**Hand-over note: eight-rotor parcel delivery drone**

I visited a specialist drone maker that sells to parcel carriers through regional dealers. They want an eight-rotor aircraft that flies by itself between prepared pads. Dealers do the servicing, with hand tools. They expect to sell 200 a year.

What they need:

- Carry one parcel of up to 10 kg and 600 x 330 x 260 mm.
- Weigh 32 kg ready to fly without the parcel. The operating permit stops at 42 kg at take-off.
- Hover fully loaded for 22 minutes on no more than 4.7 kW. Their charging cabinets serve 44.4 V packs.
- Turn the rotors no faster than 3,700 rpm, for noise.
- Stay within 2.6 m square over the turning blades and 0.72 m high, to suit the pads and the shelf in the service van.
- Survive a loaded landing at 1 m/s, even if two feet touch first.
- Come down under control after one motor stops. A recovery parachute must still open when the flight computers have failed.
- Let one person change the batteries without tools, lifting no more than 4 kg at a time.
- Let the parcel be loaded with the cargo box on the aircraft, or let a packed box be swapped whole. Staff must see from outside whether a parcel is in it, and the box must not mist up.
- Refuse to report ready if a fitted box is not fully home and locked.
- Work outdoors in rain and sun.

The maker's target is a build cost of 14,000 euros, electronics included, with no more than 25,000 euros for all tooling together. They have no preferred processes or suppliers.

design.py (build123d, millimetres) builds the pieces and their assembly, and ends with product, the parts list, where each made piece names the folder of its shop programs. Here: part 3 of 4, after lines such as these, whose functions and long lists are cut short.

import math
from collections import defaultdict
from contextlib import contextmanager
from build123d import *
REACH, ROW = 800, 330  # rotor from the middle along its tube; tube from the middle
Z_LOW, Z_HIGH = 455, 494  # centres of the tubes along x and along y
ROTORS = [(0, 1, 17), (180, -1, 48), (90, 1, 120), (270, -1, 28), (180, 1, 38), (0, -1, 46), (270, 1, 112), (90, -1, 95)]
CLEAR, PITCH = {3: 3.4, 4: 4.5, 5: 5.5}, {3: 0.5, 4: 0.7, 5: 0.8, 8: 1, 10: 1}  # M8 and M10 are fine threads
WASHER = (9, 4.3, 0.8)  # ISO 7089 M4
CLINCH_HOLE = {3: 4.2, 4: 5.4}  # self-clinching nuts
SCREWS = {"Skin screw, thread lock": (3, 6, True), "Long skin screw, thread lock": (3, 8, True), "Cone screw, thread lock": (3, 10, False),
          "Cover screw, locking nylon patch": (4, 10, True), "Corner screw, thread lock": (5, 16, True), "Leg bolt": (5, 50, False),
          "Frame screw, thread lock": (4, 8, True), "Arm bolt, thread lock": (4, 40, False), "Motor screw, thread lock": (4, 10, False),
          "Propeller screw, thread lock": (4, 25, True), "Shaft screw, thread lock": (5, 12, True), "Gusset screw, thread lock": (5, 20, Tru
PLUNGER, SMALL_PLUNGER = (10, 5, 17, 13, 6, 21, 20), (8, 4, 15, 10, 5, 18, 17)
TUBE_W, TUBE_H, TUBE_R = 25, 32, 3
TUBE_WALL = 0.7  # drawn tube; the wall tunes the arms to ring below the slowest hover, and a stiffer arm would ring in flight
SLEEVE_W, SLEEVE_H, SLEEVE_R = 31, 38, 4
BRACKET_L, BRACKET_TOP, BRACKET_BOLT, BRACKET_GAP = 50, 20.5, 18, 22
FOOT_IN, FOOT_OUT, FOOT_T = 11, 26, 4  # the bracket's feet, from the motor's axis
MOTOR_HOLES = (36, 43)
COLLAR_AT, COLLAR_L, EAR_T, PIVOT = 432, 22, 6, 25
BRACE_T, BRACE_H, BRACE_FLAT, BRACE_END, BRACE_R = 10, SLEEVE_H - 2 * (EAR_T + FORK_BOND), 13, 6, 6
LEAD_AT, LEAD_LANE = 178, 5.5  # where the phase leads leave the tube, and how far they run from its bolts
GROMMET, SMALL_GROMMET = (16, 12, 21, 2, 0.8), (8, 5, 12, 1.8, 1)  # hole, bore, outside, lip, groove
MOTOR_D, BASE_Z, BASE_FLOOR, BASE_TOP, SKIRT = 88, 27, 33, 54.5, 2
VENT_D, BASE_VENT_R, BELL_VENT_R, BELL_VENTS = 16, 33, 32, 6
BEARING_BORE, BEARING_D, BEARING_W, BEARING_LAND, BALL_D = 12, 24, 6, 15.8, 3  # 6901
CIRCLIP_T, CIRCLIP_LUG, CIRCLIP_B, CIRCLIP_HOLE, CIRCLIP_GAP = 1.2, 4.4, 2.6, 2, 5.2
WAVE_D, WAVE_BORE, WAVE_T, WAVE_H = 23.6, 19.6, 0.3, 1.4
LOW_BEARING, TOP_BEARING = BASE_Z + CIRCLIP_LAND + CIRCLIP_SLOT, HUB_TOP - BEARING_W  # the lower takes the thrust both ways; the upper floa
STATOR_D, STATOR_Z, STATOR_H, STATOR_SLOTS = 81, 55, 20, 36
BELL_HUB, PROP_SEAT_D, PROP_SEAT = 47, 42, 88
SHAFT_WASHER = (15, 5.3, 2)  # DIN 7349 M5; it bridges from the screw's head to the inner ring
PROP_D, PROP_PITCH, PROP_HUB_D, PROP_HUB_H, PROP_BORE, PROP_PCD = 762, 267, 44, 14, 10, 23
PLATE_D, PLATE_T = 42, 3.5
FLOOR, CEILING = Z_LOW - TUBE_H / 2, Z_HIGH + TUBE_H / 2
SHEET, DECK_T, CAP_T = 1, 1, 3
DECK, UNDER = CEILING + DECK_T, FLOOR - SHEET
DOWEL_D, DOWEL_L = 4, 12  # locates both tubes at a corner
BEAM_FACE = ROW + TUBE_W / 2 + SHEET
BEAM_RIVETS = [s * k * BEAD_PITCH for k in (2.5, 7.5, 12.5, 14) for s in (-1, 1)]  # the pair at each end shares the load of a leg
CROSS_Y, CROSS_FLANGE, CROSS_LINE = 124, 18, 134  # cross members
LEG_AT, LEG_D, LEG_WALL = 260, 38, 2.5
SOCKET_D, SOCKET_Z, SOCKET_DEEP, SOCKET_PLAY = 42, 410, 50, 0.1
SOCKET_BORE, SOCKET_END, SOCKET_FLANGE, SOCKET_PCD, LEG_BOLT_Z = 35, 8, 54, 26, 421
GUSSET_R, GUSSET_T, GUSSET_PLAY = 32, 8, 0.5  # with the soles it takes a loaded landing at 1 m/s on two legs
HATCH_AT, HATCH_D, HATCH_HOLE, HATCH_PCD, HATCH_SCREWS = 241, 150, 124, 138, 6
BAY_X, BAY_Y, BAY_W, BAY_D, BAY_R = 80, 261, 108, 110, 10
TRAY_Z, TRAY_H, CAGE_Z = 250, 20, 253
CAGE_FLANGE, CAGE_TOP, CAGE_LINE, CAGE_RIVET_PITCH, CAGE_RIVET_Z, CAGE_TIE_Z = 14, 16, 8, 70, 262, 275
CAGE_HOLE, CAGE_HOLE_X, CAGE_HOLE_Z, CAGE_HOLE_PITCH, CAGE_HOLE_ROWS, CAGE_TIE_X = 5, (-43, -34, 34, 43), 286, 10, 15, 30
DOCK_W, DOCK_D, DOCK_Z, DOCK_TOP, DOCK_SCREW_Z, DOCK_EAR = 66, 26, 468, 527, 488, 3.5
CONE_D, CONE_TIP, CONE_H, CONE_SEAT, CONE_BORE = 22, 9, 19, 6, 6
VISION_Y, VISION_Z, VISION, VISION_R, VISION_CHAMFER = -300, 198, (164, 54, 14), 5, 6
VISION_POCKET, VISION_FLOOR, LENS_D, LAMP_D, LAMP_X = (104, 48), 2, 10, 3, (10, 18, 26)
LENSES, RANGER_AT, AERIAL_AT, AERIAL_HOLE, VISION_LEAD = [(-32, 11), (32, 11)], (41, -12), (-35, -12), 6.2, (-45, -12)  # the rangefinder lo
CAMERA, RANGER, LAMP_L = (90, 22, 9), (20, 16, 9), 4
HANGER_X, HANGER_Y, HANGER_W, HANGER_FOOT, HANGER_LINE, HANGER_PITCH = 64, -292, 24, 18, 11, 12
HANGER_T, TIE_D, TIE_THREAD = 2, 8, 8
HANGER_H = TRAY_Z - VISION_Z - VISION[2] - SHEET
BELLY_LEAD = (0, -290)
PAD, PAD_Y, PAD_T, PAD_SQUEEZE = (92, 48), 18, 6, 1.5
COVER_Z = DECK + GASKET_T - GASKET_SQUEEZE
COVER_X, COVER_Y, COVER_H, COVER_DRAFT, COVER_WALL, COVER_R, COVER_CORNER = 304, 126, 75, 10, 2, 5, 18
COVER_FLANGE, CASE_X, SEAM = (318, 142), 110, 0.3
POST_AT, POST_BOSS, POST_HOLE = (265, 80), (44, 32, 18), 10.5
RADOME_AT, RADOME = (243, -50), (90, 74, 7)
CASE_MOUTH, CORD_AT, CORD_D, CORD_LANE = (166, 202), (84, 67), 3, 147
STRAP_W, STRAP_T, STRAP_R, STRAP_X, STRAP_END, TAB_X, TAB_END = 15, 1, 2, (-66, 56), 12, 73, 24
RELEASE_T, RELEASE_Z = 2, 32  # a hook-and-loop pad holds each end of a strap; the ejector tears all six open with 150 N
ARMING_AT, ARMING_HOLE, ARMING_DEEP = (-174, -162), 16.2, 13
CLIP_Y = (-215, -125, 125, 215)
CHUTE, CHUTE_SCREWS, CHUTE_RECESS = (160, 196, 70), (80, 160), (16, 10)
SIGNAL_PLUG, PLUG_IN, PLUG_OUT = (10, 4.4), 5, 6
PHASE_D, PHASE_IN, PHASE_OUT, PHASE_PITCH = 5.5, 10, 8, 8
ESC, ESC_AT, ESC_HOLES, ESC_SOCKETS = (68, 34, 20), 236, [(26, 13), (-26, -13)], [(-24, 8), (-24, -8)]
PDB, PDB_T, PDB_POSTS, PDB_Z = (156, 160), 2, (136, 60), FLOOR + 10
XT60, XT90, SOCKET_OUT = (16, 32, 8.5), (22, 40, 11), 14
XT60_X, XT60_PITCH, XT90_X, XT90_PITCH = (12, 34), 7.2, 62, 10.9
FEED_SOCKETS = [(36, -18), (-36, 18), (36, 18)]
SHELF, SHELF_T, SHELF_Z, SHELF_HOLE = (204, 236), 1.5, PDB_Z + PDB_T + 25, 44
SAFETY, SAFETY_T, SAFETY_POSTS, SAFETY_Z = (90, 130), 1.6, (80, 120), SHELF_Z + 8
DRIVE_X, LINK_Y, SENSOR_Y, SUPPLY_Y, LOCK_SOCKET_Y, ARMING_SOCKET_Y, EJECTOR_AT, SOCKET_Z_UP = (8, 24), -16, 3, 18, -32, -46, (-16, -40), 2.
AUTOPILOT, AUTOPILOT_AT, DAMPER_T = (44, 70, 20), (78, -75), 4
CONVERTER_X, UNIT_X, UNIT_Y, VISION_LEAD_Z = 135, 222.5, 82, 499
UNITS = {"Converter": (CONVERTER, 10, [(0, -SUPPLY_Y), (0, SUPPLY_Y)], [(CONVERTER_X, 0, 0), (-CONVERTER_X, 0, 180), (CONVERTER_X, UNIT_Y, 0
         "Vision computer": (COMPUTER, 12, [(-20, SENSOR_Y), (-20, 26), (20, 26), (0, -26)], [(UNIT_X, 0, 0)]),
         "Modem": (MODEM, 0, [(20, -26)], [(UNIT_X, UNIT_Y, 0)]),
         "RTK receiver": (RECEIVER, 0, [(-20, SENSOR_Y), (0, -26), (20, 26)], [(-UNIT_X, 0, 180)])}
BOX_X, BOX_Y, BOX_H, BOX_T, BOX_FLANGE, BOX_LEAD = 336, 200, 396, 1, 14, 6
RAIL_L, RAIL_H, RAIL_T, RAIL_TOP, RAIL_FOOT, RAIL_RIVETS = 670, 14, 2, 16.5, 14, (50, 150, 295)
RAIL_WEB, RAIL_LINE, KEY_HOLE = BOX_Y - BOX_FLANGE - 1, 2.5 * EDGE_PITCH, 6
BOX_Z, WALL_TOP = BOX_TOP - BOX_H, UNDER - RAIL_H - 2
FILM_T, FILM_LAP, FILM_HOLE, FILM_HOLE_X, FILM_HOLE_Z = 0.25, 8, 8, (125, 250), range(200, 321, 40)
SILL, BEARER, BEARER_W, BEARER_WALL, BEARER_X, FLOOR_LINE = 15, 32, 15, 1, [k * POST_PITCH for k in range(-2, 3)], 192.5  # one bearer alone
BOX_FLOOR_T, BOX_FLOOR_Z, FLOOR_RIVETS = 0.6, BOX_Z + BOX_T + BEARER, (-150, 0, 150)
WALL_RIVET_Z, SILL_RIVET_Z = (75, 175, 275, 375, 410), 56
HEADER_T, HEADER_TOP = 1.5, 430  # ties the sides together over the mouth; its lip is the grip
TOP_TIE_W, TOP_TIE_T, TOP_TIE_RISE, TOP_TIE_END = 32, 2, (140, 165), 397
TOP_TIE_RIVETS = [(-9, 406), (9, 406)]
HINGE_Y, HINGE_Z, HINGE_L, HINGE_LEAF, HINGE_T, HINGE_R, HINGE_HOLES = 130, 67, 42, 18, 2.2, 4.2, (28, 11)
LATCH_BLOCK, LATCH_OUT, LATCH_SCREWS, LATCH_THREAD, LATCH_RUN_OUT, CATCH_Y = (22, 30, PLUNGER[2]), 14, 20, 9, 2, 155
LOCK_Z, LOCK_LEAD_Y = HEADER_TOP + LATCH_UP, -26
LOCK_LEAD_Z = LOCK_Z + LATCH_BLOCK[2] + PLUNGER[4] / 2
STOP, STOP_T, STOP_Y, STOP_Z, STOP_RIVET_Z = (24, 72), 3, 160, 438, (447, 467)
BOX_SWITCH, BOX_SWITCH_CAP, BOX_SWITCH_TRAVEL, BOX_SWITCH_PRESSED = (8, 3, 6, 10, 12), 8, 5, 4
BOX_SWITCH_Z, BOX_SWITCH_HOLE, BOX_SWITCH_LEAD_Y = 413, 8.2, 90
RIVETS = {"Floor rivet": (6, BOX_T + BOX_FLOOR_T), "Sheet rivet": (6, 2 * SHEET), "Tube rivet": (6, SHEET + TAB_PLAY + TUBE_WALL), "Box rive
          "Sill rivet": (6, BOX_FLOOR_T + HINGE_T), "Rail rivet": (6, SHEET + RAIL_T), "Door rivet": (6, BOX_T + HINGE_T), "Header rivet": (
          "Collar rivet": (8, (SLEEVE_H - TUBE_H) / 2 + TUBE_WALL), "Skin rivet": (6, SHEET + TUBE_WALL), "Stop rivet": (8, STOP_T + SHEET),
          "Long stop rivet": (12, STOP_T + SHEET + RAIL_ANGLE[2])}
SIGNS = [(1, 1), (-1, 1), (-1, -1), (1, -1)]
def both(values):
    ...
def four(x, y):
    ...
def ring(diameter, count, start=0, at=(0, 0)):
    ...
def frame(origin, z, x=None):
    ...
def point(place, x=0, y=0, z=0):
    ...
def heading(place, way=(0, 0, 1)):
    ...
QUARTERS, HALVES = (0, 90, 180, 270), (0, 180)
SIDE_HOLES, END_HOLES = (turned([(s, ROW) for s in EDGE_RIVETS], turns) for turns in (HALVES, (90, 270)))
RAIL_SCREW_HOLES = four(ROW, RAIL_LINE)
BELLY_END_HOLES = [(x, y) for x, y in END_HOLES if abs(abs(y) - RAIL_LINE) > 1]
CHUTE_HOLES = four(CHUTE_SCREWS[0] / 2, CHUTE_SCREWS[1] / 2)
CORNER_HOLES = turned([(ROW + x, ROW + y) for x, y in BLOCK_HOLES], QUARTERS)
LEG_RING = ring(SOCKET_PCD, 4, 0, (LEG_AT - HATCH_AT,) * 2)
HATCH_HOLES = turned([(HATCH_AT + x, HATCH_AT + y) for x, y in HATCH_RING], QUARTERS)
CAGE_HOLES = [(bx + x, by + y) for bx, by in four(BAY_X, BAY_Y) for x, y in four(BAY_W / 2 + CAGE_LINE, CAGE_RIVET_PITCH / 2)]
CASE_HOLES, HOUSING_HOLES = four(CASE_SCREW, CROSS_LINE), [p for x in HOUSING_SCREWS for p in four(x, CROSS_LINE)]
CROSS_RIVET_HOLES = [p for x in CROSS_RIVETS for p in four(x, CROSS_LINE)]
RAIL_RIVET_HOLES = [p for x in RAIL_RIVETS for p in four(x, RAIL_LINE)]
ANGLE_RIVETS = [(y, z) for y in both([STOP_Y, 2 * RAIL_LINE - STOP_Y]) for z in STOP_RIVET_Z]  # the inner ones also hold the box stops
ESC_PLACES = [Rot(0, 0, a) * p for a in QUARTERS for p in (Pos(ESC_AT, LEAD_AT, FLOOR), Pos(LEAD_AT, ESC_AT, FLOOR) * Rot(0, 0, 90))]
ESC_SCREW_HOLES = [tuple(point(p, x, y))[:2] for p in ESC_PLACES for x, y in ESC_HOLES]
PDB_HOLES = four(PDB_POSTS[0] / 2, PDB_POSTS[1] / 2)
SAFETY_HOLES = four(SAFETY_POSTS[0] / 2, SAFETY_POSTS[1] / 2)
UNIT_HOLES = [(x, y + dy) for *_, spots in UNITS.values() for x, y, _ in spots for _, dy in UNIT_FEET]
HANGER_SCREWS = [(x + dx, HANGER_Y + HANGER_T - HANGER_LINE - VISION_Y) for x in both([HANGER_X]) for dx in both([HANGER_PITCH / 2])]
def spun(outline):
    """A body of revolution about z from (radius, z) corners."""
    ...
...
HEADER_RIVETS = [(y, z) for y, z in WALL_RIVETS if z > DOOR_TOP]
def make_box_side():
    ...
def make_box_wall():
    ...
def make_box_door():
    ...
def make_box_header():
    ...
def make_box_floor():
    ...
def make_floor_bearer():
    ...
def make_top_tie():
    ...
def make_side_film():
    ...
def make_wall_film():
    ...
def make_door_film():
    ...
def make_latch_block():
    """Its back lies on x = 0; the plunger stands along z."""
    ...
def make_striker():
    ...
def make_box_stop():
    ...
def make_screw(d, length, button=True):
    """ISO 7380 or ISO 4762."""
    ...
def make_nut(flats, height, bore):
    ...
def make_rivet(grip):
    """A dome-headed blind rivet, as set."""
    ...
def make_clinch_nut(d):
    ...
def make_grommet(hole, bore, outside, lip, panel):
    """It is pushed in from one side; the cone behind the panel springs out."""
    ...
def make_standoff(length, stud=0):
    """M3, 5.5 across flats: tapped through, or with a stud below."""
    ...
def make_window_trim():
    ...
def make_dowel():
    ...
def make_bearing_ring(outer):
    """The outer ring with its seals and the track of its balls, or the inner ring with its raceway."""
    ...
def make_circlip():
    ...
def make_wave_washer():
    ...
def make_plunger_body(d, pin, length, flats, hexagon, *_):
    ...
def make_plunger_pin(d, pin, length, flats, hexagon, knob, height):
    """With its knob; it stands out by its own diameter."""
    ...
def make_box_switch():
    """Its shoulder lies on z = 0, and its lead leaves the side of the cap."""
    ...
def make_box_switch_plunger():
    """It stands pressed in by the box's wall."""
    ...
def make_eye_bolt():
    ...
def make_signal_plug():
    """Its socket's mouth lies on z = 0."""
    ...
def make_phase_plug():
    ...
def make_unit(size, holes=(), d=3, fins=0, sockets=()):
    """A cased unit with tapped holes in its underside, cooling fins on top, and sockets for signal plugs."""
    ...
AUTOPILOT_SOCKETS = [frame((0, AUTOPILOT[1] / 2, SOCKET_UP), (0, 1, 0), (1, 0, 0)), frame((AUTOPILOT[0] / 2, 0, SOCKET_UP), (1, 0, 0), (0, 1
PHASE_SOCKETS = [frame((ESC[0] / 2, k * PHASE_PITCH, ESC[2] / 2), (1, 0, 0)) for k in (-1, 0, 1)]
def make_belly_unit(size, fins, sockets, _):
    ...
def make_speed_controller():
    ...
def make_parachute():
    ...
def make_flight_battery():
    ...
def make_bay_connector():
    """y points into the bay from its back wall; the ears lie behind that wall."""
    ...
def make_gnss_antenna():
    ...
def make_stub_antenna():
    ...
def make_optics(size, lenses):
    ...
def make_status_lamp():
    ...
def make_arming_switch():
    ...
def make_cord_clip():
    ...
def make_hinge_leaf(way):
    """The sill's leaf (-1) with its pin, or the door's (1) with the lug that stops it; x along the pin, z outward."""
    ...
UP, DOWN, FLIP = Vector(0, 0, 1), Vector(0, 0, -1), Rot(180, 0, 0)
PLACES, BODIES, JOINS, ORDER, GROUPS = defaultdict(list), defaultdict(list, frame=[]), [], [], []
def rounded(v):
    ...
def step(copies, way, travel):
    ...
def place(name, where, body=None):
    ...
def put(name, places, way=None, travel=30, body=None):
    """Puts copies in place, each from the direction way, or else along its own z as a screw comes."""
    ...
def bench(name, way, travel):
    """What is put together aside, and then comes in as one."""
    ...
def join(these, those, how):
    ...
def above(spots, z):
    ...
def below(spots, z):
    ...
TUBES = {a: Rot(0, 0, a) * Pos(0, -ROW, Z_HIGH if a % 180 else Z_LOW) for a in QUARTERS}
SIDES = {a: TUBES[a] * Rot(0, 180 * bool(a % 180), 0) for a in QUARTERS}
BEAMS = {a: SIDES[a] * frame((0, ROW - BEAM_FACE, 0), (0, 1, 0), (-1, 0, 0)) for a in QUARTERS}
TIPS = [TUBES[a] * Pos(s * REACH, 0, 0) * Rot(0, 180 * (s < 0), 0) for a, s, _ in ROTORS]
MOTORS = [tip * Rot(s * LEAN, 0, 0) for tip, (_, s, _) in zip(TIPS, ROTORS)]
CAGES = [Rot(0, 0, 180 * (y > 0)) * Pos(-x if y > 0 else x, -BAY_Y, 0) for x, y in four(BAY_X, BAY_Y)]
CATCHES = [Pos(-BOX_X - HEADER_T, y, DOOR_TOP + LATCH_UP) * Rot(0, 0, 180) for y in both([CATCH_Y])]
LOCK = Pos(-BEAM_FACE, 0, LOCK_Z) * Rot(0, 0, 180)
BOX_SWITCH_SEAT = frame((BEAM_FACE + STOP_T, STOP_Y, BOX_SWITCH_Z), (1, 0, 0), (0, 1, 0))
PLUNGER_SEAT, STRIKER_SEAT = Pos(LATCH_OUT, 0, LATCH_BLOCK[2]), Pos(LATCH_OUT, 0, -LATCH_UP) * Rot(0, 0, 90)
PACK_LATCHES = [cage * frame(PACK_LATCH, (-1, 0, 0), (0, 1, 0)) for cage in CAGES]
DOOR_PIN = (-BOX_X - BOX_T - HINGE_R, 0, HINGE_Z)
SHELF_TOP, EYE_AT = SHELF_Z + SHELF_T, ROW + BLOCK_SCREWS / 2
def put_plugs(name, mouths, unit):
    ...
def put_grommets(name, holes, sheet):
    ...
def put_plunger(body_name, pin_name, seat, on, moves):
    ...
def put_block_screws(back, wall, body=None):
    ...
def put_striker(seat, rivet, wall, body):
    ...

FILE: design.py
def build_hash():
    low, blocks = put("Arm tube", [SIDES[0], SIDES[180]]), []
    for k, corner in enumerate(above(four(ROW, ROW), FLOOR), 1):
        with bench(f"corner {k}", UP, 60):
            blocks += put("Corner block", [corner])
            join(put("Dowel", [corner * Pos(0, 0, (CEILING - FLOOR - DOWEL_L) / 2)], travel=45), blocks[-1:], "press")
    high = put("Arm tube", [SIDES[90], SIDES[270]], UP, 60)
    join(blocks, [low[sy > 0] for _, sy in SIGNS], "glue")
    join(blocks, [high[sx < 0] for sx, _ in SIGNS], "glue")
    tubes = {0: low[0], 180: low[1], 90: high[0], 270: high[1]}
    for a in QUARTERS:
        inward = heading(SIDES[a], (0, 1, 0))
        put_grommets("Lead grommet", [SIDES[a] * frame((x, TUBE_W / 2, 0), (0, 1, 0)) for x in both([LEAD_AT])], [tubes[a]])
        with bench(f"beam {a}", -inward, 40):
            sheet = put({90: "End beam", 270: "Lock beam"}.get(a, "Side beam"), [BEAMS[a]])
            if a % 180:
                end = Rot(0, 0, a - 90)
                put("Rail angle", [end * Pos(BEAM_FACE - SHEET, y, FLOOR + SHEET) for y in both([RAIL_LINE])], inward)
                put("Stop rivet", [end * frame((BEAM_FACE, y, z), (1, 0, 0)) for y, z in ANGLE_RIVETS if a == 270 or abs(y) != STOP_Y])
            else:
                join(put("Small clinch nut", [BEAMS[a] * beam_flange(x) * Pos(0, 0, -SHEET) * FLIP for x in both([BAY_X])]), sheet, "press")
            if a == 90:
                stops = [frame((BEAM_FACE, y, STOP_Z), (1, 0, 0), (0, 1, 0)) for y in both([STOP_Y])]
                put("Box stop", stops)
                put("Long stop rivet", [stop * Pos(0, z - STOP_Z, STOP_T) for stop in stops for z in STOP_RIVET_Z])
                put_grommets("Small grommet", [frame((BEAM_FACE, BOX_SWITCH_LEAD_Y, LOCK_LEAD_Z), (1, 0, 0))], sheet)
            if a == 270:
                put("Lock block", [LOCK], -inward)
                put_block_screws(LOCK, SHEET)
                put_grommets("Small grommet", [frame((-BEAM_FACE, LOCK_LEAD_Y, LOCK_LEAD_Z), (-1, 0, 0))], sheet)
        put("Skin rivet", [BEAMS[a] * Pos(x, 0, 0) * FLIP for x in BEAM_RIVETS])
    with bench("belly", DOWN, 60):
        put_grommets("Small grommet", above([BELLY_LEAD], FLOOR), put("Belly", [Pos(0, 0, UNDER)]))
    put("Skin rivet", below(SIDE_HOLES, UNDER))
    put("Sheet rivet", below(BELLY_END_HOLES, UNDER))
    put("Leg gusset", [Rot(0, 0, a) * Pos(ROW, ROW, UNDER - GUSSET_T) for a in QUARTERS], DOWN)
    put("Gusset screw, thread lock", below(CORNER_HOLES, UNDER - GUSSET_T))
    for a in HALVES:
        web = Rot(0, 0, a) * frame((0, -CROSS_Y, (FLOOR + CEILING) / 2), (0, -1, 0), (1, 0, 0))
        with bench(f"cross member {a}", UP, 90):
            member = put("Cross member", [web])
            join(put("Clinch nut", [web * p * Pos(0, 0, -SHEET) * FLIP for p in CROSS_NUTS]), member, "press")
            put("Window trim", [web])
            put_grommets("Small grommet", [web * CROSS_LEAD] * (a == 0), member)
        put("Tube rivet", [web * p * Pos(0, 0, -SHEET) * FLIP for p in CROSS_TABS])
    put("Sheet rivet", below(CROSS_RIVET_HOLES, UNDER))
    collars = [TUBES[a] * Pos(s * COLLAR_AT, 0, 0) for a, s, _ in ROTORS]
    for (a, _, _), tip, collar in zip(ROTORS, TIPS, collars):
        join(put("Collar", [collar], heading(tip, (1, 0, 0)), 420), [tubes[a]], "glue")
    for sx, sy in SIGNS:  # the collars still float on their tubes; they are riveted and bonded once the braces are in
        lower, upper = (sx * COLLAR_AT, sy * (ROW + PIVOT)), (sx * (ROW + PIVOT), sy * COLLAR_AT)
        brace = put("Brace", [frame((*lower, Z_LOW), (sy, sx, 0), (-sx, sy, 0)) * Pos(0, 0, -BRACE_T / 2)], Vector(sx, sy, 0).normalized(), 40)
        put("Arm bolt, thread lock", [Pos(*lower, Z_LOW + SLEEVE_H / 2), Pos(*upper, Z_HIGH + SLEEVE_H / 2)], travel=50)
        join([f"Collar-{k}" for k, at in enumerate(collars, 1) if point(at).X * sx > 0 < point(at).Y * sy], brace, "glue")
    put("Collar rivet", [at * turn * Pos(0, 0, SLEEVE_H / 2) for at in collars for turn in (Pos(), FLIP)])
    for (a, s, _), tip in zip(ROTORS, TIPS):
        outward = heading(tip, (1, 0, 0))
        join(put("Motor bracket", [tip * Rot(0, 0, 180 * (s < 0))], outward, 60), [tubes[a]], "glue")
        for x in both([BRACKET_BOLT]):
            put("Crush sleeve", [tip * Pos(x, 0, TUBE_WALL - TUBE_H / 2)], outward, 60)
        put("Arm bolt, thread lock", [tip * Pos(x, 0, -SLEEVE_H / 2) * FLIP for x in both([BRACKET_BOLT])], travel=50)
    return tubes


def build_electrics():
    controllers = put("Speed controller", ESC_PLACES, UP, 90)
    put("Skin screw, thread lock", below(ESC_SCREW_HOLES, UNDER))
    put_plunger("Box switch", "Box switch plunger", BOX_SWITCH_SEAT, None, "box switch")
    put("Box switch nut", [BOX_SWITCH_SEAT * Pos(0, 0, -STOP_T) * FLIP])
    put("Cargo rail", [Rot(0, 0, a) * Pos(0, RAIL_WEB, UNDER) for a in HALVES], DOWN)
    put("Rail rivet", above(RAIL_RIVET_HOLES, FLOOR))
    put("Frame screw, thread lock", below(RAIL_SCREW_HOLES, UNDER - RAIL_T))
    for name, (size, _, sockets, spots) in UNITS.items():
        for where in [Pos(x, y, FLOOR) * Rot(0, 0, turn) for x, y, turn in spots]:
            put_plugs("Signal plug", [where * mouth for mouth in above(sockets, size[2])], *put(name, [where], travel=90))
    put("Skin screw, thread lock", below(UNIT_HOLES, UNDER))
    put("Board standoff", above(PDB_HOLES, FLOOR), UP, 90)
    put("Skin screw, thread lock", below(PDB_HOLES, UNDER))
    with bench("distribution board", UP, 90):
        board = put("Distribution board", [Pos(0, 0, PDB_Z)])
        for name, size, places in (("Controller plug", XT60, XT60_X), ("Battery plug", XT90, [XT90_X])):
            join(put(name, above([p for x in places for p in four(x, (PDB[1] - size[1]) / 2 + SOCKET_OUT)], PDB_Z + PDB_T)), board, "solder")
    put("Tray standoff", above(PDB_HOLES, PDB_Z + PDB_T), UP, 70)
    with bench("avionics", UP, 60):
        tray = put("Avionics tray", [Pos(0, 0, SHELF_Z)])
        join(put("Clinch standoff", above(SAFETY_HOLES, SHELF_Z), DOWN), tray, "press")
        put("Safety board", [Pos(0, 0, SAFETY_Z)])
        put("Skin screw, thread lock", above(SAFETY_HOLES, SAFETY_Z + SAFETY_T))
        for a in HALVES:
            seat = Rot(0, 0, a) * Pos(*AUTOPILOT_AT, SHELF_TOP)
            join(pad := put("Damping pad", [seat]), tray, "glue")
            join(pilot := put("Flight controller", [seat * Pos(0, 0, DAMPER_T)]), pad, "glue")
            put_plugs("Signal plug", [seat * Pos(0, 0, DAMPER_T) * mouth for mouth in AUTOPILOT_SOCKETS], *pilot)
    put("Skin screw, thread lock", above(PDB_HOLES, SHELF_TOP))
    return controllers


def plug_controllers(controllers):
    """The deck is still off. Those beside a bay take its data lead in their second socket."""
    for where, controller in zip(ESC_PLACES, controllers):
        put_plugs("Phase plug", [where * mouth for mouth in PHASE_SOCKETS], controller)
        mouths = sorted([where * mouth for mouth in above(ESC_SOCKETS, ESC[2])], key=lambda mouth: point(mouth).length)
        put_plugs("Signal plug", mouths[:1 + (abs(point(where).X) < abs(point(where).Y))], controller)


def build_deck():
    with bench("deck", UP, 280):
        deck = put("Deck", [Pos(0, 0, CEILING)])
        join(put("Small clinch nut", below(HATCH_HOLES, CEILING)), deck, "press")
        put("Arming switch", above([ARMING_AT], DECK))
        put("Switch nut", below([ARMING_AT], CEILING))
        for k, cage in enumerate(CAGES, 1):
            back, ear = cage * Pos(0, BAY_D / 2 - SHEET, 0) * Rot(0, 0, 180), BAY_W / 2 - CAGE_LINE
            with bench(f"cage {k}", DOWN, 40):
                put("Bay connector", [back])
                for s in (1, -1):
                    with bench(f"cage {k} side {s}", heading(cage, (-s, 0, 0)), 30):
                        side = put("Cage side", [cage * frame((-s * BAY_W / 2, 0, 0), (s, 0, 0), (0, s, 0))])
                        join(put("Small clinch nut", [back * frame((s * ear, 0, DOCK_SCREW_Z), (0, 1, 0))]), side, "press")
                put("Skin screw, thread lock", [back * frame((x, -SHEET - DOCK_EAR, DOCK_SCREW_Z), (0, -1, 0)) for x in both([ear])])
        put("Sheet rivet", above(CAGE_HOLES, DECK))
    put("Skin rivet", above(END_HOLES, DECK))
    put("Sheet rivet", above(SIDE_HOLES, DECK))
    put("Guide cone", above(four(BAY_X, ROW), DECK))
    put("Cone screw, thread lock", above(four(BAY_X, ROW), DECK + CONE_SEAT))
    put("Corner cap", above(four(ROW, ROW), DECK))
    put("Corner screw, thread lock", above([p for p in CORNER_HOLES if min(map(abs, p)) < ROW], DECK + CAP_T))
    put("Bridle eye, thread lock", [Rot(0, 0, a) * Pos(EYE_AT, EYE_AT, DECK + CAP_T) * Rot(0, 0, 45) for a in QUARTERS])  # each ring lies in the plane of its cord's pull
    join(put("Cord clip", [Rot(0, 0, a) * Pos(ROW - 1, y, DECK) for a in HALVES for y in CLIP_Y]), deck, "glue")
    hatches = [Rot(0, 0, a) * Pos(HATCH_AT, HATCH_AT, DECK) for a in QUARTERS]
    put("Leg plate", hatches)
    put("Skin screw, thread lock", above(HATCH_HOLES, DECK + DECK_T))
    for k, (x, y) in enumerate(four(LEG_AT, LEG_AT)):
        leg = Pos(x, y, 0) * Rot(0, 0, 180 * (y < 0))
        with bench(f"leg {k + 1}", DOWN, 110):
            put("Leg socket", [leg])
            tube = put("Leg", [leg], DOWN, 70)
            put("Leg bolt", [leg * frame((0, SOCKET_D / 2, LEG_BOLT_Z), (0, 1, 0))], travel=60)
            put("Lock nut", [leg * frame((0, -SOCKET_D / 2, LEG_BOLT_Z), (0, -1, 0))])
            join(put("Foot", [leg], DOWN), tube, "press")
    put("Frame screw, thread lock", [hatch * Pos(x, y, DECK_T) for hatch in hatches for x, y in LEG_RING])


def build_underside():
    gap = BAY_X - BAY_W / 2
    for a in HALVES:
        tie = Rot(0, 0, a) * frame((0, -BAY_Y - CAGE_TIE_X, CAGE_TIE_Z), (1, 0, 0))
        put("Cage tie", [tie * Pos(0, 0, -gap)], DOWN, 40)
        put("Skin screw, thread lock", [tie * turn * Pos(0, 0, gap + SHEET) for turn in (Pos(), FLIP)], travel=12)
    pan, holes = cage_tray()[:2]
    trays = [cage * Pos(0, 0, TRAY_Z) for cage in CAGES]
    floors = put("Cage tray", trays, DOWN)
    put("Sheet rivet", [tray * p for tray in trays for p, _ in holes[:4]])
    housing, top = Pos(0, VISION_Y, VISION_Z), VISION[2] + SHEET
    with bench("vision unit", DOWN, 40):
        case = put("Vision housing", [housing])
        join(put("Status lamp", [housing * frame(at, way) for at, way, *_ in lamp_holes()], travel=8), case, "glue")
        join(put("Stereo camera", [housing * Pos(0, LENSES[0][1], VISION_FLOOR)]), case, "glue")
        join(put("Rangefinder", [housing * Pos(*RANGER_AT, VISION_FLOOR)]), case, "glue")
        put("Stub antenna", [housing * Pos(*AERIAL_AT, 0)], DOWN)
        put("Antenna nut", [housing * Pos(*AERIAL_AT, VISION_FLOOR)])
        put_grommets("Small grommet", [housing * Pos(*VISION_LEAD, top)], put("Vision lid", [housing * Pos(0, 0, VISION[2])]))
        for name, x in zip(("Black hanger", "Hanger"), both([HANGER_X])):
            put(name, [frame((x, HANGER_Y, TRAY_Z - HANGER_H / 2), (0, 1, 0), (-1, 0, 0))], UP)
        put("Long skin screw, thread lock", [housing * Pos(x, y, top + HANGER_T) for x, y in HANGER_SCREWS])
    put("Rail rivet", above([(x, HANGER_Y + HANGER_LINE) for x, _ in HANGER_SCREWS], TRAY_Z + SHEET))
    join(put("Battery pad", [tray * Pos(0, PAD_Y, SHEET) for tray in trays], travel=30), floors, "glue")


def build_motors(tubes):
    for k, ((a, s, blades), tip, motor) in enumerate(zip(ROTORS, TIPS, MOTORS), 1):
        rotor, bell, out = f"rotor {k}", motor * Rot(0, 0, s * (blades - a)), heading(motor)
        with bench(f"bell {k}", out, 90):
            cap = put("Bell", [bell], body=rotor)
            join(shaft := put("Motor shaft", [bell], travel=80, body=rotor), cap, "press")
            join(put("Magnet ring", [bell], -out, 70, rotor), cap, "glue")
        drop_in = ORDER.pop()
        with bench(f"motor {k}", out, 40):
            base = put("Motor base", [motor])
            join(put("Stator", [motor], travel=40), base, "glue")
            low = [place("Bearing outer ring", motor * Pos(0, 0, LOW_BEARING)), place("Bearing inner ring", motor * Pos(0, 0, LOW_BEARING), rotor)]
            step(low, -out, 20)
            put("Circlip", [motor * Pos(0, 0, LOW_BEARING - CIRCLIP_T)], -out, 10)
            put("Bearing spacer", [motor * Pos(0, 0, LOW_BEARING + BEARING_W)], travel=60, body=rotor)
            put("Wave washer", [motor * Pos(0, 0, TOP_BEARING - WAVE_H)])
            top = [place("Bearing outer ring", motor * Pos(0, 0, TOP_BEARING)), place("Bearing inner ring", motor * Pos(0, 0, TOP_BEARING), rotor)]
            step(top, out, 20)
            join([*low, top[1]], base + 2 * shaft, "press")
            GROUPS[-1].append(drop_in)
            put("Shaft washer", [motor * Pos(0, 0, LOW_BEARING) * FLIP], body=rotor)
            put("Shaft screw, thread lock", [motor * Pos(0, 0, LOW_BEARING - SHAFT_WASHER[2]) * FLIP], body=rotor)
        put("Motor screw, thread lock", [motor * p for p in below(four(MOTOR_HOLES[0] / 2, MOTOR_HOLES[1] / 2), BASE_Z - FOOT_T)], travel=60)
        join(put("Lead boot", [tip * frame((BRACKET_L / 2, 0, 0), (1, 0, 0), (0, 1, 0))]), [tubes[a]], "glue")


def build_propellers():
    for k, ((a, s, blades), motor) in enumerate(zip(ROTORS, MOTORS), 1):
        rotor, bell, out = f"rotor {k}", motor * Rot(0, 0, s * (blades - a)), heading(motor)
        put("Anticlockwise propeller" if s > 0 else "Clockwise propeller", [bell * Pos(0, 0, PROP_SEAT + PROP_HUB_H / 2) * Rot(180 * (s < 0), 0, 0)], out, 40, rotor)
        put("Propeller plate", [bell * Pos(0, 0, PROP_SEAT + PROP_HUB_H)], body=rotor)
        put("Propeller screw, thread lock", [bell * p for p in above(ring(PROP_PCD, 4, 45), PROP_SEAT + PROP_HUB_H + PLATE_T)], travel=40, body=rotor)


def build_covers():
    with bench("parachute", UP, 30):
        put_grommets("Small grommet", above([EJECTOR_AT], DECK), put("Parachute plate", [Pos(0, 0, CEILING)]))
        put("Parachute", [Pos(0, 0, DECK)])
        put("Frame screw, thread lock", below(CHUTE_HOLES, CEILING))
    put("Cover gasket", [Pos(0, 0, DECK)], travel=90)
    covers = [Rot(0, 0, a) * Pos(0, 0, COVER_Z) for a in HALVES]
    with bench("parachute case", UP, 90):
        case = put("Parachute case", covers[:1])
        join(put("Seam gasket", [cover * Pos(CASE_X, 0, 0) * Rot(0, -COVER_DRAFT, 0) * frame((0, 0, 0), (1, 0, 0), (0, 1, 0)) for cover in covers]), case, "glue")
        pads = put("Release pad", [covers[0] * Pos(x, s * (COVER_Y - RELEASE_Z * SLOPE), RELEASE_Z) * Rot(s * (COVER_DRAFT - 90), 0, 0) for x in (*STRAP_X, TAB_X) for s in (1, -1)])
        join(pads, case, "glue")
    lid = put("Parachute lid", [Pos(0, 0, COVER_Z + COVER_H)])
    straps = put("Lid strap", above([(x, 0) for x in STRAP_X], COVER_Z), travel=80) + put("Pull tab", [Pos(TAB_X, 0, COVER_Z)], travel=80)
    join(straps, lid, "glue")
    join(pads, [strap for strap in straps for _ in HALVES], "glue")
    for k, cover in enumerate(covers, 1):
        post = COVER_H + POST_BOSS[2]
        with bench(f"housing {k}", UP, 90):
            shell = put("Avionics housing", [cover])
            put("GNSS antenna", [cover * Pos(*POST_AT, post)])
            put("Post nut", [cover * Pos(*POST_AT, post - COVER_WALL) * FLIP], travel=100)
            join(put("Compass", [cover * Pos(*RADOME_AT, COVER_H + RADOME[2] - COVER_WALL) * FLIP], travel=100), shell, "glue")
    put("Cover washer", above(CASE_HOLES + HOUSING_HOLES, COVER_Z + COVER_WALL), travel=10)
    put("Cover screw, locking nylon patch", above(CASE_HOLES + HOUSING_HOLES, COVER_Z + COVER_WALL + WASHER[2]))


def build_packs():
    for k, (cage, seat) in enumerate(zip(CAGES, PACK_LATCHES), 1):
        put("Flight battery", [cage], travel=280, body=f"pack {k}")
        put_plunger("Pack latch", "Pack latch pin", seat, f"pack {k}", f"pack latch {k}")


def build_box():
    sides = [Rot(0, 0, a) * frame((0, -BOX_Y, 0), (0, 1, 0), (-1, 0, 0)) for a in HALVES]
    wall = frame((BOX_X + BOX_T, 0, 0), (-1, 0, 0), (0, -1, 0))
    door, header = (frame((-BOX_X - t, 0, 0), (1, 0, 0), (0, 1, 0)) for t in (BOX_T, HEADER_T))
    outward, outside = Vector(-1, 0, 0), Pos(0, 0, -FILM_T)
    with bench("box", outward, 720):
        put("Box floor", [Pos(0, 0, BOX_FLOOR_Z)], body="box")
        put("Floor bearer", [Pos(x, 0, BOX_FLOOR_Z - BEARER / 2) * Rot(0, 0, 90) for x in BEARER_X], DOWN, body="box")
        put("Floor rivet", above([(x, y) for x in BEARER_X for y in FLOOR_RIVETS], BOX_FLOOR_Z + BOX_FLOOR_T), body="box")
        for side, y in zip(sides, both([FLOOR_LINE])):
            panel = put("Box side", [side], -heading(side), body="box")
            put("Sheet rivet", below([(x, y) for x in BEARER_X], BOX_Z), body="box")
            if y < 0:
                with bench("top tie", heading(side), 30):
                    put("Top tie", [Pos()], body="box")
                    put_striker(Pos(0, 0, HEADER_TOP) * Rot(0, 0, 270), "Stop rivet", TOP_TIE_T, "box")
            put("Rail rivet", [side * Pos(*spot, 0) * FLIP for spot in TOP_TIE_RIVETS], body="box")
            join(put("Side film", [side * outside], -heading(side), body="box"), panel, "glue")
        panel = put("Box wall", [wall], -outward, body="box")
        put("Sheet rivet", [wall * Pos(*spot, 0) * FLIP for spot in WALL_RIVETS], body="box")
        put("Floor rivet", [wall * Pos(y, SILL_RIVET_Z, 0) * FLIP for y in FLOOR_RIVETS], body="box")
        join(put("Wall film", [wall * outside], -outward, body="box"), panel, "glue")
        with bench("door", outward, 30):
            panel = put("Box door", [door], body="door")
            join(put("Door film", [door * outside], outward, body="door"), panel, "glue")
            for catch in CATCHES:
                put_striker(catch * STRIKER_SEAT, "Rail rivet", BOX_T, "door")
        for y in both([HINGE_Y]):
            pin = Pos(0, y, 0) * frame(DOOR_PIN, (-1, 0, 0), (0, -1, 0))
            step([place("Sill leaf", pin, "box"), place("Door leaf", pin, "door")], heading(pin), 30)
            for way, body, rivet in ((-1, "box", "Sill rivet"), (1, "door", "Door rivet")):
                put(rivet, [pin * Pos(x, way * HINGE_HOLES[1], HINGE_T - HINGE_R) for x in both([HINGE_HOLES[0] / 2])], body=body)
        with bench("header", UP, 90):
            put("Box header", [header], body="box")
            put_striker(LOCK * STRIKER_SEAT, "Header rivet", HEADER_T, "box")
            for k, catch in enumerate(CATCHES, 1):
                with bench(f"catch {k}", outward, 30):
                    put("Catch block", [catch], body="box")
                    put_plunger("Door catch", "Door catch pin", catch * PLUNGER_SEAT, "box", f"catch {k}")
                put_block_screws(catch, HEADER_T, "box")
        put("Box rivet", [header * Pos(*spot, 0) * FLIP for spot in HEADER_RIVETS], body="box")
    put_plunger("Box lock", "Box lock pin", LOCK * PLUNGER_SEAT, None, "box lock")


def build():
    tubes = build_hash()
    controllers = build_electrics()
    build_motors(tubes)
    plug_controllers(controllers)
    build_deck()
    build_underside()
    build_covers()
    build_packs()
    build_box()
    build_propellers()


def copies(name, shape):
    return [where * shape for where in PLACES[name]]


# ======== Harness ========
# Signal leads have several cores each. The plugs on the boards and the slack that lets the parachute plate be lifted off are left out
def cable(d, colour, corners, where=Pos(), radius=None):
    """A cable along straight runs between corners, with a round bend at each."""
    spots = [point(where, *c) for c in corners]
    ways = [(b - a).normalized() for a, b in zip(spots, spots[1:])]
    through = [(spots[0], ways[0])]
    for spot, come, go in zip(spots[1:], ways, ways[1:]):
        back = (radius or 3.6 * d) * math.tan(math.radians(come.get_angle(go)) / 2)
        through += [(spot - come * back, come), (spot + go * back, go)]
    through.append((spots[-1], ways[-1]))
    return {"d": d, "finish": f"{colour} rubber", "through": [["frame", rounded(p), rounded(w)] for p, w in through]}


def phase_leads():
    leads = []
    for (a, s, _), tip in zip(ROTORS, TIPS):
        lane, esc = -LEAD_LANE * s, ESC_AT + ESC[0] / 2 + PHASE_OUT - ROW
        drop = (FLOOR + ESC[2] / 2 - point(tip).Z) * s
        for k, colour in zip((-1, 0, 1), ("black", "yellow", "blue")):
            z, turn, hole = 4 * k, BASE_VENT_R - 4 * k, LEAD_AT - REACH
            nested = math.copysign(4, drop) * k
            straight, level = (19 + nested, 21 + nested) if a % 180 else (8, 26)
            root = [(hole + PHASE_PITCH * k, -esc, drop), (hole + PHASE_PITCH * k, -esc - straight, drop), (hole, -esc - level, z)]
            leads.append(cable(4, colour, [*root, (hole, 0, z), (-140, 0, z), (-70, lane, z), (turn, lane, z), (turn, lane, STATOR_Z - 4)], tip, 12.2))
    return leads


THIN, THIN_BEND = 3, 9.2  # the usual signal lead
HUB_Z, DOCK_BACK = SAFETY_Z + SAFETY_T + SOCKET_Z_UP, BAY_Y - BAY_D / 2 - DOCK_EAR


def thin(colour, corners, where=Pos()):
    return cable(THIN, colour, corners, where, THIN_BEND)


def mirrored(corners, sx, sy):
    return [(sx * x, sy * y, z) for x, y, z in corners]


def rise(name, socket, z, copy=0):
    """The first two corners of a lead that leaves a unit on the belly and rises to z."""
    size, _, sockets, spots = UNITS[name]
    x, y, turn = spots[copy]
    at = point(Pos(x, y, 0) * Rot(0, 0, turn), *sockets[socket])
    return [(at.X, at.Y, FLOOR + size[2] + PLUG_OUT), (at.X, at.Y, z)]

def power_leads():
    leads, top, plug_y, inner = [], PDB_Z + PDB_T, PDB[1] / 2 + SOCKET_OUT, ESC_AT - ESC[0] / 2
    low, heavy, (near, far) = top + XT60[2] / 2, top + XT90[2] / 2, XT60_X
    for sx, sy in SIGNS:
        for k in (1, -1):
            off, wide, (colour, other) = k * XT60_PITCH / 2, k * XT90_PITCH / 2, ("black", "red")[::k * sx * sy]
            lane = LEAD_AT - 7 - off
            leads += [cable(d, c, mirrored(corners, sx, sy)) for d, c, corners in (
                (4, colour, [(inner, lane, low - 5), (150, lane, low - 5), (100, lane, low), (far + off, lane, low), (far + off, plug_y, low)]),
                (4, colour, [(LEAD_AT + off, inner, low), (LEAD_AT + off, 184 - off / 2, low), (near + off, 184 - off / 2, low), (near + off, plug_y, low)]),
                (6, other, [(BAY_X + wide, DOCK_BACK, DOCK_Z + 10), (BAY_X + wide, 186, DOCK_Z + 10), (XT90_X + wide, 140, heavy), (XT90_X + wide, plug_y, heavy)]))]
    z = SHELF_Z - 5
    for k, (x, y) in enumerate(FEED_SOCKETS):
        leads.append(thin("red", [(x, y, top), (x, y, z), *[(100, y, z)] * (k == 2), *rise("Converter", 0, z, k)[::-1]]))
    for k, s in enumerate((1, -1)):
        leads.append(thin("red", [*rise("Converter", 1, HUB_Z, k), (s * (SAFETY[0] / 2 - PLUG_OUT), s * SUPPLY_Y, HUB_Z)]))
    return leads + [thin("red", rise("Converter", 1, z + 10, 2) + rise("Vision computer", 1, z + 10)[::-1])]


def drive_leads():
    """From the safety board to each speed controller, and on from the one beside each bay to its connector."""
    leads, plug, run, end = [], FLOOR + ESC[2] + PLUG_OUT, SHELF_Z + 1, SAFETY[1] / 2
    along, (near, far) = ESC_AT + ESC_SOCKETS[0][0], [LEAD_AT + y for y in both([ESC_SOCKETS[0][1]])]
    for sx, sy in SIGNS:
        leads += [thin("white", mirrored(corners, sx, sy)) for corners in (
            [(along, near, plug), (along, near, run), (190, 152, run), (DRIVE_X[1], 152, run), (DRIVE_X[1], CROSS_Y + 4, HUB_Z), (DRIVE_X[1], end, HUB_Z)],
            [(near, along, plug), (near, along, run), (near, 165, run), (DRIVE_X[0], 165, run), (DRIVE_X[0], CROSS_Y + 4, HUB_Z), (DRIVE_X[0], end, HUB_Z)],
            [(far, along, plug), (far, along, HUB_Z), (far, 191, HUB_Z), (BAY_X + 24, 191, HUB_Z), (BAY_X + 24, DOCK_BACK, HUB_Z)])]
    return leads


def signal_leads():
    side, (px, py), roof, high = SAFETY[0] / 2, AUTOPILOT_AT, COVER_Z + COVER_H, DECK + 34
    leads = [thin("grey", [*rise(name, 0, HUB_Z), (s * side, s * SENSOR_Y, HUB_Z)]) for name, s in (("Vision computer", 1), ("RTK receiver", -1))]
    for a in HALVES:  # the leads that hang from a housing have slack to lift it off
        x, y = RADOME_AT
        leads += [cable(4, "grey", [(side, LINK_Y, HUB_Z), (px, LINK_Y, HUB_Z), (px, py + AUTOPILOT[1] / 2 + PLUG_OUT, HUB_Z)], Rot(0, 0, a), 12.5),
                  thin("grey", [(x - 30, y, roof - 5), (150, y, roof - 5), (150, y, high + 10), (200, y, high + 10), (200, py, DECK + 15), (140, py, DECK + 15), (140, py, HUB_Z),
                                (px + AUTOPILOT[0] / 2 + PLUG_OUT, py, HUB_Z)], Rot(0, 0, a))]
    post, across = [(*POST_AT, roof + POST_BOSS[2] - 9), (*POST_AT, high)], CEILING - 4.5
    first, second = rise("RTK receiver", 1, across), rise("RTK receiver", 2, high)
    leads += [thin("black", [*post, (POST_AT[0], -10, high), (170, -10, high), (170, first[0][1], across), *first[::-1]]),
              thin("black", [*mirrored(post, -1, -1), (-160, -POST_AT[1], high), (-160, second[0][1], high), *second[::-1]]),
              thin("black", rise("Vision computer", 2, HUB_Z) + rise("Modem", 0, HUB_Z)[::-1]),
              thin("red", [(*EJECTOR_AT, SAFETY_Z + SAFETY_T), (*EJECTOR_AT, DECK + CHUTE_RECESS[1])]),
              thin("red", [(*ARMING_AT, DECK - ARMING_DEEP), (*ARMING_AT, HUB_Z), (-62, ARMING_AT[1], HUB_Z), (-62, ARMING_SOCKET_Y, HUB_Z), (-side, ARMING_SOCKET_Y, HUB_Z)])]
    x, z = -BEAM_FACE - LATCH_OUT, LOCK_LEAD_Z
    leads.append(thin("black", [(x, -PLUNGER[3] / 2, z), (x, LOCK_LEAD_Y, z), (-300, LOCK_LEAD_Y, z), (-268, -55, z), (-190, -55, z), (-160, LOCK_SOCKET_Y, HUB_Z), (-side, LOCK_SOCKET_Y, HUB_Z)]))
    x, y, lane, over, beside = BEAM_FACE + STOP_T + BOX_SWITCH[4] + BOX_SWITCH_CAP / 2, BOX_SWITCH_LEAD_Y, (SENSOR_Y + SUPPLY_Y) / 2, HUB_Z + 12, LOCK_SOCKET_Y + THIN + 0.5
    leads.append(thin("black", [(x, STOP_Y, BOX_SWITCH_Z + BOX_SWITCH[0] / 2), (x, STOP_Y, z), (x, y, z), (300, y, z), (270, lane, over), (-110, lane, over), (-110, beside, over),
                                (-75, beside, HUB_Z), (-side, beside, HUB_Z)]))
    housing, face, (x, y), inside, z = Pos(0, VISION_Y, VISION_Z), LENSES[0][1] - CAMERA[1] / 2, VISION_LEAD, VISION[2] - 2, VISION_LEAD_Z
    leads += [cable(5, "black", [*rise("Vision computer", 3, z), (UNIT_X, -178, z), (0, -178, z), (*BELLY_LEAD, z), (*BELLY_LEAD, 415), (18, -300, 350), (14, -304, 285),
                                 (0, -304, 252), (-20, -308, 232), (x, VISION_Y + y, 226), (x, VISION_Y + y, VISION_Z + inside)], radius=15.5),
              cable(2, "grey", [(x, y + 1, inside), (x, y + 1, 5.5), (x + 6, face, 5.5)], housing, 6.2),
              cable(1.1, "black", [(x, y - 1, inside), (x, y - 1, 5.5), (AERIAL_AT[0] - 3, AERIAL_AT[1], 5.5)], housing),
              cable(2, "grey", [(RANGER_AT[0], y, VISION[2] / 2) for y in (RANGER_AT[1] + RANGER[1] / 2, face)], housing)]
    for x in LAMP_X:
        leads += [cable(1, colour, [(x + dx, y, VISION[2] / 2) for y in (LAMP_L - VISION[1] / 2, face)], housing) for dx, colour in ((-0.8, "red"), (0.8, "black"))]
    return leads


def bridle():
    """Four legs of 3 mm UHMWPE braid, 9 kN each, against an opening shock of 4.4 kN in all. The cord clips tear off."""
    (x, out), lane, run, eye = CORD_AT, ROW + 3.5, DECK + 3.5, DECK + CAP_T + 13
    corners = [(CHUTE[0] / 2, 84, COVER_Z + out), (x, 96, COVER_Z + out), (x, 122, COVER_Z + out), (104, CORD_LANE, run), (lane, CORD_LANE, run), (lane, 275, run),
               (EYE_AT + 2, EYE_AT - 42, eye - 2), (EYE_AT + 10, EYE_AT - 10, eye), (EYE_AT - 3, EYE_AT + 3, eye)]
    return [cable(CORD_D, "#8a6a4a", mirrored(corners, sx, sy), radius=THIN_BEND) for sx, sy in SIGNS]


if __name__ == "__main__":
    build()
    assembly = Compound(children=[
        *copies("Arm tube", make_arm_tube()),  # Arm tube
        *copies("Corner block", make_corner_block()),  # Corner block
        *copies("Corner cap", make_corner_cap()),  # Corner cap
        *copies("Side beam", make_side_beam()),  # Side beam
        *copies("End beam", make_end_beam()),  # End beam
        *copies("Lock beam", make_lock_beam()),  # Lock beam
        *copies("Cross member", make_cross_member()),  # Cross member
        *copies("Deck", make_deck()),  # Deck
        *copies("Belly", make_belly()),  # Belly
        *copies("Collar", make_collar()),  # Collar
        *copies("Brace", make_brace()),  # Brace
        *copies("Motor bracket", make_motor_bracket()),  # Motor bracket
        *copies("Lead boot", make_lead_boot()),  # Lead boot
        *copies("Motor base", make_motor_base()),  # Motor base
        *copies("Bell", make_bell()),  # Bell
        *copies("Motor shaft", make_motor_shaft()),  # Motor shaft
        *copies("Bearing spacer", make_bearing_spacer()),  # Bearing spacer
        *copies("Propeller plate", make_propeller_plate()),  # Propeller plate
        *copies("Leg gusset", make_leg_gusset()),  # Leg gusset
        *copies("Leg plate", make_leg_plate()),  # Leg plate
        *copies("Leg socket", make_leg_socket()),  # Leg socket
        *copies("Leg", make_leg()),  # Leg
        *copies("Foot", make_foot()),  # Foot
        *copies("Cage side", make_cage_side()),  # Cage side
        *copies("Cage tray", make_cage_tray()),  # Cage tray
        *copies("Guide cone", make_guide_cone()),  # Guide cone
        *copies("Hanger", make_hanger()),  # Hanger
        *copies("Vision housing", make_vision_housing()),  # Vision housing
        *copies("Vision lid", make_vision_lid()),  # Vision lid
        *copies("Avionics housing", make_avionics_housing()),  # Avionics housing
        *copies("Cover gasket", make_cover_gasket()),  # Cover gasket
        *copies("Seam gasket", make_seam_gasket()),  # Seam gasket
        *copies("Parachute case", make_parachute_case()),  # Parachute case
        *copies("Parachute lid", make_parachute_lid()),  # Parachute lid
        *copies("Lid strap", make_lid_strap()),  # Lid strap
        *copies("Pull tab", make_pull_tab()),  # Pull tab
        *copies("Battery pad", make_battery_pad()),  # Battery pad
        *copies("Avionics tray", make_avionics_tray()),  # Avionics tray
        *copies("Damping pad", make_damping_pad()),  # Damping pad
        *copies("Distribution board", make_distribution_board()),  # Distribution board
        *copies("Safety board", make_safety_board()),  # Safety board
        *copies("Cargo rail", make_cargo_rail()),  # Cargo rail
        *copies("Rail angle", make_rail_angle()),  # Rail angle
        *copies("Box side", make_box_side()),  # Box side
        *copies("Box floor", make_box_floor()),  # Box floor
        *copies("Box wall", make_box_wall()),  # Box wall
        *copies("Box door", make_box_door()),  # Box door
        *copies("Box header", make_box_header()),  # Box header
        *copies("Floor bearer", make_floor_bearer()),  # Floor bearer
        *copies("Top tie", make_top_tie()),  # Top tie
        *copies("Side film", make_side_film()),  # Side film
        *copies("Wall film", make_wall_film()),  # Wall film
        *copies("Door film", make_door_film()),  # Door film
        *copies("Catch block", make_latch_block()),  # Catch block
        *copies("Lock block", make_latch_block()),  # Lock block
        *copies("Striker", make_striker()),  # Striker
        *copies("Box stop", make_box_stop()),  # Box stop
        *copies("Door catch", make_plunger_body(*PLUNGER)),  # Door catch
        *copies("Door catch pin", make_plunger_pin(*PLUNGER)),  # Door catch pin
        *copies("Box lock", make_plunger_body(*PLUNGER)),  # Box lock
        *copies("Box lock pin", make_plunger_pin(*PLUNGER)),  # Box lock pin
        *copies("Box switch", make_box_switch()),  # Box switch
        *copies("Box switch plunger", make_box_switch_plunger()),  # Box switch plunger
        *copies("Box switch nut", make_nut(10, 2, 8)),  # Box switch nut
        *copies("Pack latch", make_plunger_body(*SMALL_PLUNGER)),  # Pack latch
        *copies("Pack latch pin", make_plunger_pin(*SMALL_PLUNGER)),  # Pack latch pin
        *copies("Stator", make_stator()),  # Stator
        *copies("Magnet ring", make_magnet_ring()),  # Magnet ring
        *copies("Flight battery", make_flight_battery()),  # Flight battery
        *copies("Bay connector", make_bay_connector()),  # Bay connector
        *copies("GNSS antenna", make_gnss_antenna()),  # GNSS antenna
        *copies("Stub antenna", make_stub_antenna()),  # Stub antenna
        *copies("Arming switch", make_arming_switch()),  # Arming switch
        *copies("Cord clip", make_cord_clip()),  # Cord clip
        *copies("Clinch nut", make_clinch_nut(4)),  # Clinch nut
        *copies("Black hanger", make_hanger()),  # Black hanger
        *copies("Anticlockwise propeller", make_propeller(1)),  # Anticlockwise propeller
        *copies("Clockwise propeller", make_propeller(-1)),  # Clockwise propeller
        *copies("Bearing outer ring", make_bearing_ring(True)),  # Bearing outer ring
        *copies("Bearing inner ring", make_bearing_ring(False)),  # Bearing inner ring
        *copies("Speed controller", make_speed_controller()),  # Speed controller
        *copies("Phase plug", make_phase_plug()),  # Phase plug
        *copies("Signal plug", make_signal_plug()),  # Signal plug
        *copies("Controller plug", make_unit(XT60)),  # Controller plug
        *copies("Battery plug", make_unit(XT90)),  # Battery plug
        *copies("Flight controller", make_unit(AUTOPILOT, sockets=AUTOPILOT_SOCKETS)),  # Flight controller
        *copies("Converter", make_belly_unit(*UNITS["Converter"])),  # Converter
        *copies("Vision computer", make_belly_unit(*UNITS["Vision computer"])),  # Vision computer
        *copies("Modem", make_belly_unit(*UNITS["Modem"])),  # Modem
        *copies("RTK receiver", make_belly_unit(*UNITS["RTK receiver"])),  # RTK receiver
        *copies("Compass", spun([(0, 0), (30, 0), (30, 10), (28, 12), (0, 12)])),  # Compass
        *copies("Stereo camera", make_optics(CAMERA, [(x, 0) for x, _ in LENSES])),  # Stereo camera
        *copies("Rangefinder", make_optics(RANGER, [(0, 0)])),  # Rangefinder
        *copies("Parachute", make_parachute()),  # Parachute
        *copies("Release pad", plate((STRAP_W, STRAP_W), RELEASE_T, {})),  # Release pad
        *copies("Switch nut", make_nut(19, 2.5, 16)),  # Switch nut
        *copies("Post nut", make_nut(12, 2, 10)),  # Post nut
        *copies("Antenna nut", make_nut(8, 2, 6)),  # Antenna nut
        *copies("Lock nut", make_nut(8, 6.2, 5)),  # Lock nut
        *copies("Bridle eye, thread lock", make_eye_bolt()),  # Bridle eye, thread lock
        *copies("Cage tie", make_cage_tie()),  # Cage tie
        *copies("Crush sleeve", make_crush_sleeve()),  # Crush sleeve
        *copies("Parachute plate", make_parachute_plate()),  # Parachute plate
        *copies("Window trim", make_window_trim()),  # Window trim
        *copies("Cover washer", bush(*WASHER)),  # Cover washer
        *copies("Status lamp", make_status_lamp()),  # Status lamp
        *copies("Board standoff", make_standoff(10)),  # Board standoff
        *copies("Tray standoff", make_standoff(25, 6)),  # Tray standoff
        *copies("Clinch standoff", bush(CLINCH_HOLE[3], 3, SAFETY_Z - SHELF_Z)),  # Clinch standoff
        *copies("Lead grommet", make_grommet(*GROMMET)),  # Lead grommet
        *copies("Small grommet", make_grommet(*SMALL_GROMMET)),  # Small grommet
        *copies("Sill leaf", make_hinge_leaf(-1)),  # Sill leaf
        *copies("Door leaf", make_hinge_leaf(1)),  # Door leaf
        *copies("Wave washer", make_wave_washer()),  # Wave washer
        *copies("Circlip", make_circlip()),  # Circlip
        *copies("Dowel", make_dowel()),  # Dowel
        *copies("Shaft washer", bush(*SHAFT_WASHER)),  # Shaft washer
        *copies("Small clinch nut", make_clinch_nut(3)),  # Small clinch nut
        *copies("Floor rivet", make_rivet(RIVETS["Floor rivet"][1])),  # Floor rivet
        *copies("Sheet rivet", make_rivet(RIVETS["Sheet rivet"][1])),  # Sheet rivet
        *copies("Tube rivet", make_rivet(RIVETS["Tube rivet"][1])),  # Tube rivet
        *copies("Box rivet", make_rivet(RIVETS["Box rivet"][1])),  # Box rivet
        *copies("Sill rivet", make_rivet(RIVETS["Sill rivet"][1])),  # Sill rivet
        *copies("Rail rivet", make_rivet(RIVETS["Rail rivet"][1])),  # Rail rivet
        *copies("Door rivet", make_rivet(RIVETS["Door rivet"][1])),  # Door rivet
        *copies("Header rivet", make_rivet(RIVETS["Header rivet"][1])),  # Header rivet
        *copies("Collar rivet", make_rivet(RIVETS["Collar rivet"][1])),  # Collar rivet
        *copies("Skin rivet", make_rivet(RIVETS["Skin rivet"][1])),  # Skin rivet
        *copies("Stop rivet", make_rivet(RIVETS["Stop rivet"][1])),  # Stop rivet
        *copies("Long stop rivet", make_rivet(RIVETS["Long stop rivet"][1])),  # Long stop rivet
        *copies("Skin screw, thread lock", make_screw(*SCREWS["Skin screw, thread lock"])),  # Skin screw, thread lock
        *copies("Long skin screw, thread lock", make_screw(*SCREWS["Long skin screw, thread lock"])),  # Long skin screw, thread lock
        *copies("Cone screw, thread lock", make_screw(*SCREWS["Cone screw, thread lock"])),  # Cone screw, thread lock
        *copies("Cover screw, locking nylon patch", make_screw(*SCREWS["Cover screw, locking nylon patch"])),  # Cover screw, locking nylon patch
        *copies("Corner screw, thread lock", make_screw(*SCREWS["Corner screw, thread lock"])),  # Corner screw, thread lock
        *copies("Gusset screw, thread lock", make_screw(*SCREWS["Gusset screw, thread lock"])),  # Gusset screw, thread lock
        *copies("Leg bolt", make_screw(*SCREWS["Leg bolt"])),  # Leg bolt
        *copies("Frame screw, thread lock", make_screw(*SCREWS["Frame screw, thread lock"])),  # Frame screw, thread lock
        *copies("Arm bolt, thread lock", make_screw(*SCREWS["Arm bolt, thread lock"])),  # Arm bolt, thread lock
        *copies("Motor screw, thread lock", make_screw(*SCREWS["Motor screw, thread lock"])),  # Motor screw, thread lock
        *copies("Propeller screw, thread lock", make_screw(*SCREWS["Propeller screw, thread lock"])),  # Propeller screw, thread lock
        *copies("Shaft screw, thread lock", make_screw(*SCREWS["Shaft screw, thread lock"])),  # Shaft screw, thread lock
    ])

    def made(material, finish, folder=None, **more):
        return {"material": material, "finish": finish, "folder": folder, **more}

    def bought(name, finish, grams, material="aluminium", **more):
        return {"bought": name, "finish": finish, "grams": grams, "material": material, **more}

    def tapped(spots, d=3, pitch=0.5, deep=8):
        return [{"male": False, "d": d, "pitch": pitch, "from": [x, y, 0], "to": [x, y, deep]} for x, y in spots]

    def thread(male, d, pitch, start, end):
        return {"male": male, "d": d, "pitch": pitch, "from": [0, 0, start], "to": [0, 0, end]}

    def plunger(names, size, grams, knob, kind="no rest position"):
        d, pin, length = size[:3]
        name = f"index plunger M{d}x1, pin {pin}, travel {pin}, {kind}"
        return {names[0]: bought(name, "zinc steel", grams, "zinc steel", threads=[thread(True, d, PITCH[d], -1, -length)]),
                names[1]: bought(name, knob, grams, "steel pin, blackened, with a pa6 knob")}

    BAR, SHEET_AL, PROFILE, STRONG = "aluminium 6061-T6", "aluminium 5052-H32", "aluminium 6063-T6", "aluminium 7075-T6"
    CREAM, RED, WHITE, BLACK = "#ece7da paint", "#b8322c paint", "#f3f4f6 plastic", "#17181a plastic"
    MOTOR = "frameless brushless outrunner motor 8120, 100 KV, 36 slots and 42 poles, 44.4 V 2000 W, sensorless"
    SWITCH = "sealed plunger limit switch M8 x 0.75 with two-core lead, normally open, closes at 0.3 of 5 travel, 1 N, IP67, 24 V 20 mA"
    pieces = {
        "Arm tube": made(BAR, "#25272d paint"),
        "Corner block": made(BAR, "aluminium"), "Corner cap": made(BAR, "aluminium"), "Leg gusset": made(STRONG, "aluminium"),
        "Parachute plate": made(STRONG, "aluminium"),
        "Crush sleeve": made(BAR, "aluminium"), "Cage tie": made(BAR, "black paint"),
        "Side beam": made(SHEET_AL, "aluminium"), "End beam": made(SHEET_AL, "aluminium"), "Lock beam": made(SHEET_AL, "aluminium"), "Cross member": made(SHEET_AL, "aluminium"),
        "Deck": made(SHEET_AL, CREAM), "Belly": made(SHEET_AL, "aluminium"), "Leg plate": made(SHEET_AL, CREAM),
        "Collar": made(PROFILE, "aluminium"), "Brace": made(BAR, "aluminium"), "Motor bracket": made(PROFILE, "aluminium"),
        "Lead boot": made("rubber EPDM", "black rubber"),
        "Motor base": made(BAR, "aluminium"),
        "Bell": made(BAR, "aluminium"),
        "Motor shaft": made("stainless steel 303", "stainless steel"),
        "Bearing spacer": made(BAR, "aluminium"), "Propeller plate": made(BAR, "aluminium"),
        "Leg socket": made(BAR, "aluminium"), "Leg": made("phenolic laminate", "#aeb27a plastic"), "Foot": made("rubber EPDM", "#bcc3a6 plastic"),
        "Cage side": made(SHEET_AL, "aluminium"), "Cage tray": made(SHEET_AL, "aluminium"), "Guide cone": made(BAR, "#8d9096 paint"),
        "Hanger": made(SHEET_AL, "#c9ccd0 paint"), "Black hanger": made(SHEET_AL, "black paint", "hanger"),
        "Vision housing": made(BAR, "aluminium"), "Vision lid": made(SHEET_AL, "aluminium"),
        "Avionics housing": made("ASA", WHITE), "Parachute case": made("ASA", WHITE), "Parachute lid": made("ASA", BLACK),
        "Lid strap": made("fabric", "black fabric"), "Pull tab": made("fabric", "black fabric"),
        "Cover gasket": made("foam", "black foam"), "Seam gasket": made("foam", "black foam"), "Battery pad": made("foam", "black foam"),
        "Avionics tray": made(SHEET_AL, "aluminium"), "Damping pad": made("foam", "black foam"),
        "Distribution board": made("FR4", "green"), "Safety board": made("FR4", "green"),
        "Cargo rail": made(PROFILE, "aluminium"), "Rail angle": made(PROFILE, "aluminium"), "Floor bearer": made(BAR, "aluminium"), "Striker": made(PROFILE, "aluminium"),
        **{name: made(SHEET_AL, "aluminium") for name in ("Box side", "Box floor", "Box wall", "Box door", "Box header", "Top tie")},
        **{name: made("PET", "clear", flexible=True) for name in ("Side film", "Wall film", "Door film")},
        "Catch block": made(BAR, RED, "latch_block"), "Lock block": made(BAR, "#c9ccd0 paint", "latch_block"), "Box stop": made(BAR, RED),
        **plunger(("Door catch", "Door catch pin"), PLUNGER, 10, "#b8322c plastic"),
        **plunger(("Box lock", "Box lock pin"), PLUNGER, 12, BLACK, "with position switch"),
        **plunger(("Pack latch", "Pack latch pin"), SMALL_PLUNGER, 6, BLACK),
        "Box switch": bought(SWITCH, "stainless steel", 9, "stainless steel", threads=[thread(True, 8, 0.75, 0, -BOX_SWITCH[2])]),
        "Box switch plunger": bought(SWITCH, "stainless steel", 1.1, "stainless steel"),
        "Box switch nut": bought("panel nut M8 x 0.75", "nickel", 0.7, "brass", threads=[thread(False, 8, 0.75, 0, 2)]),
        "Circlip": bought("bore circlip DIN 472 24 x 1.2, groove 25.2 x 1.3", "blackened spring steel", 1.381, "spring steel", flexible=True),
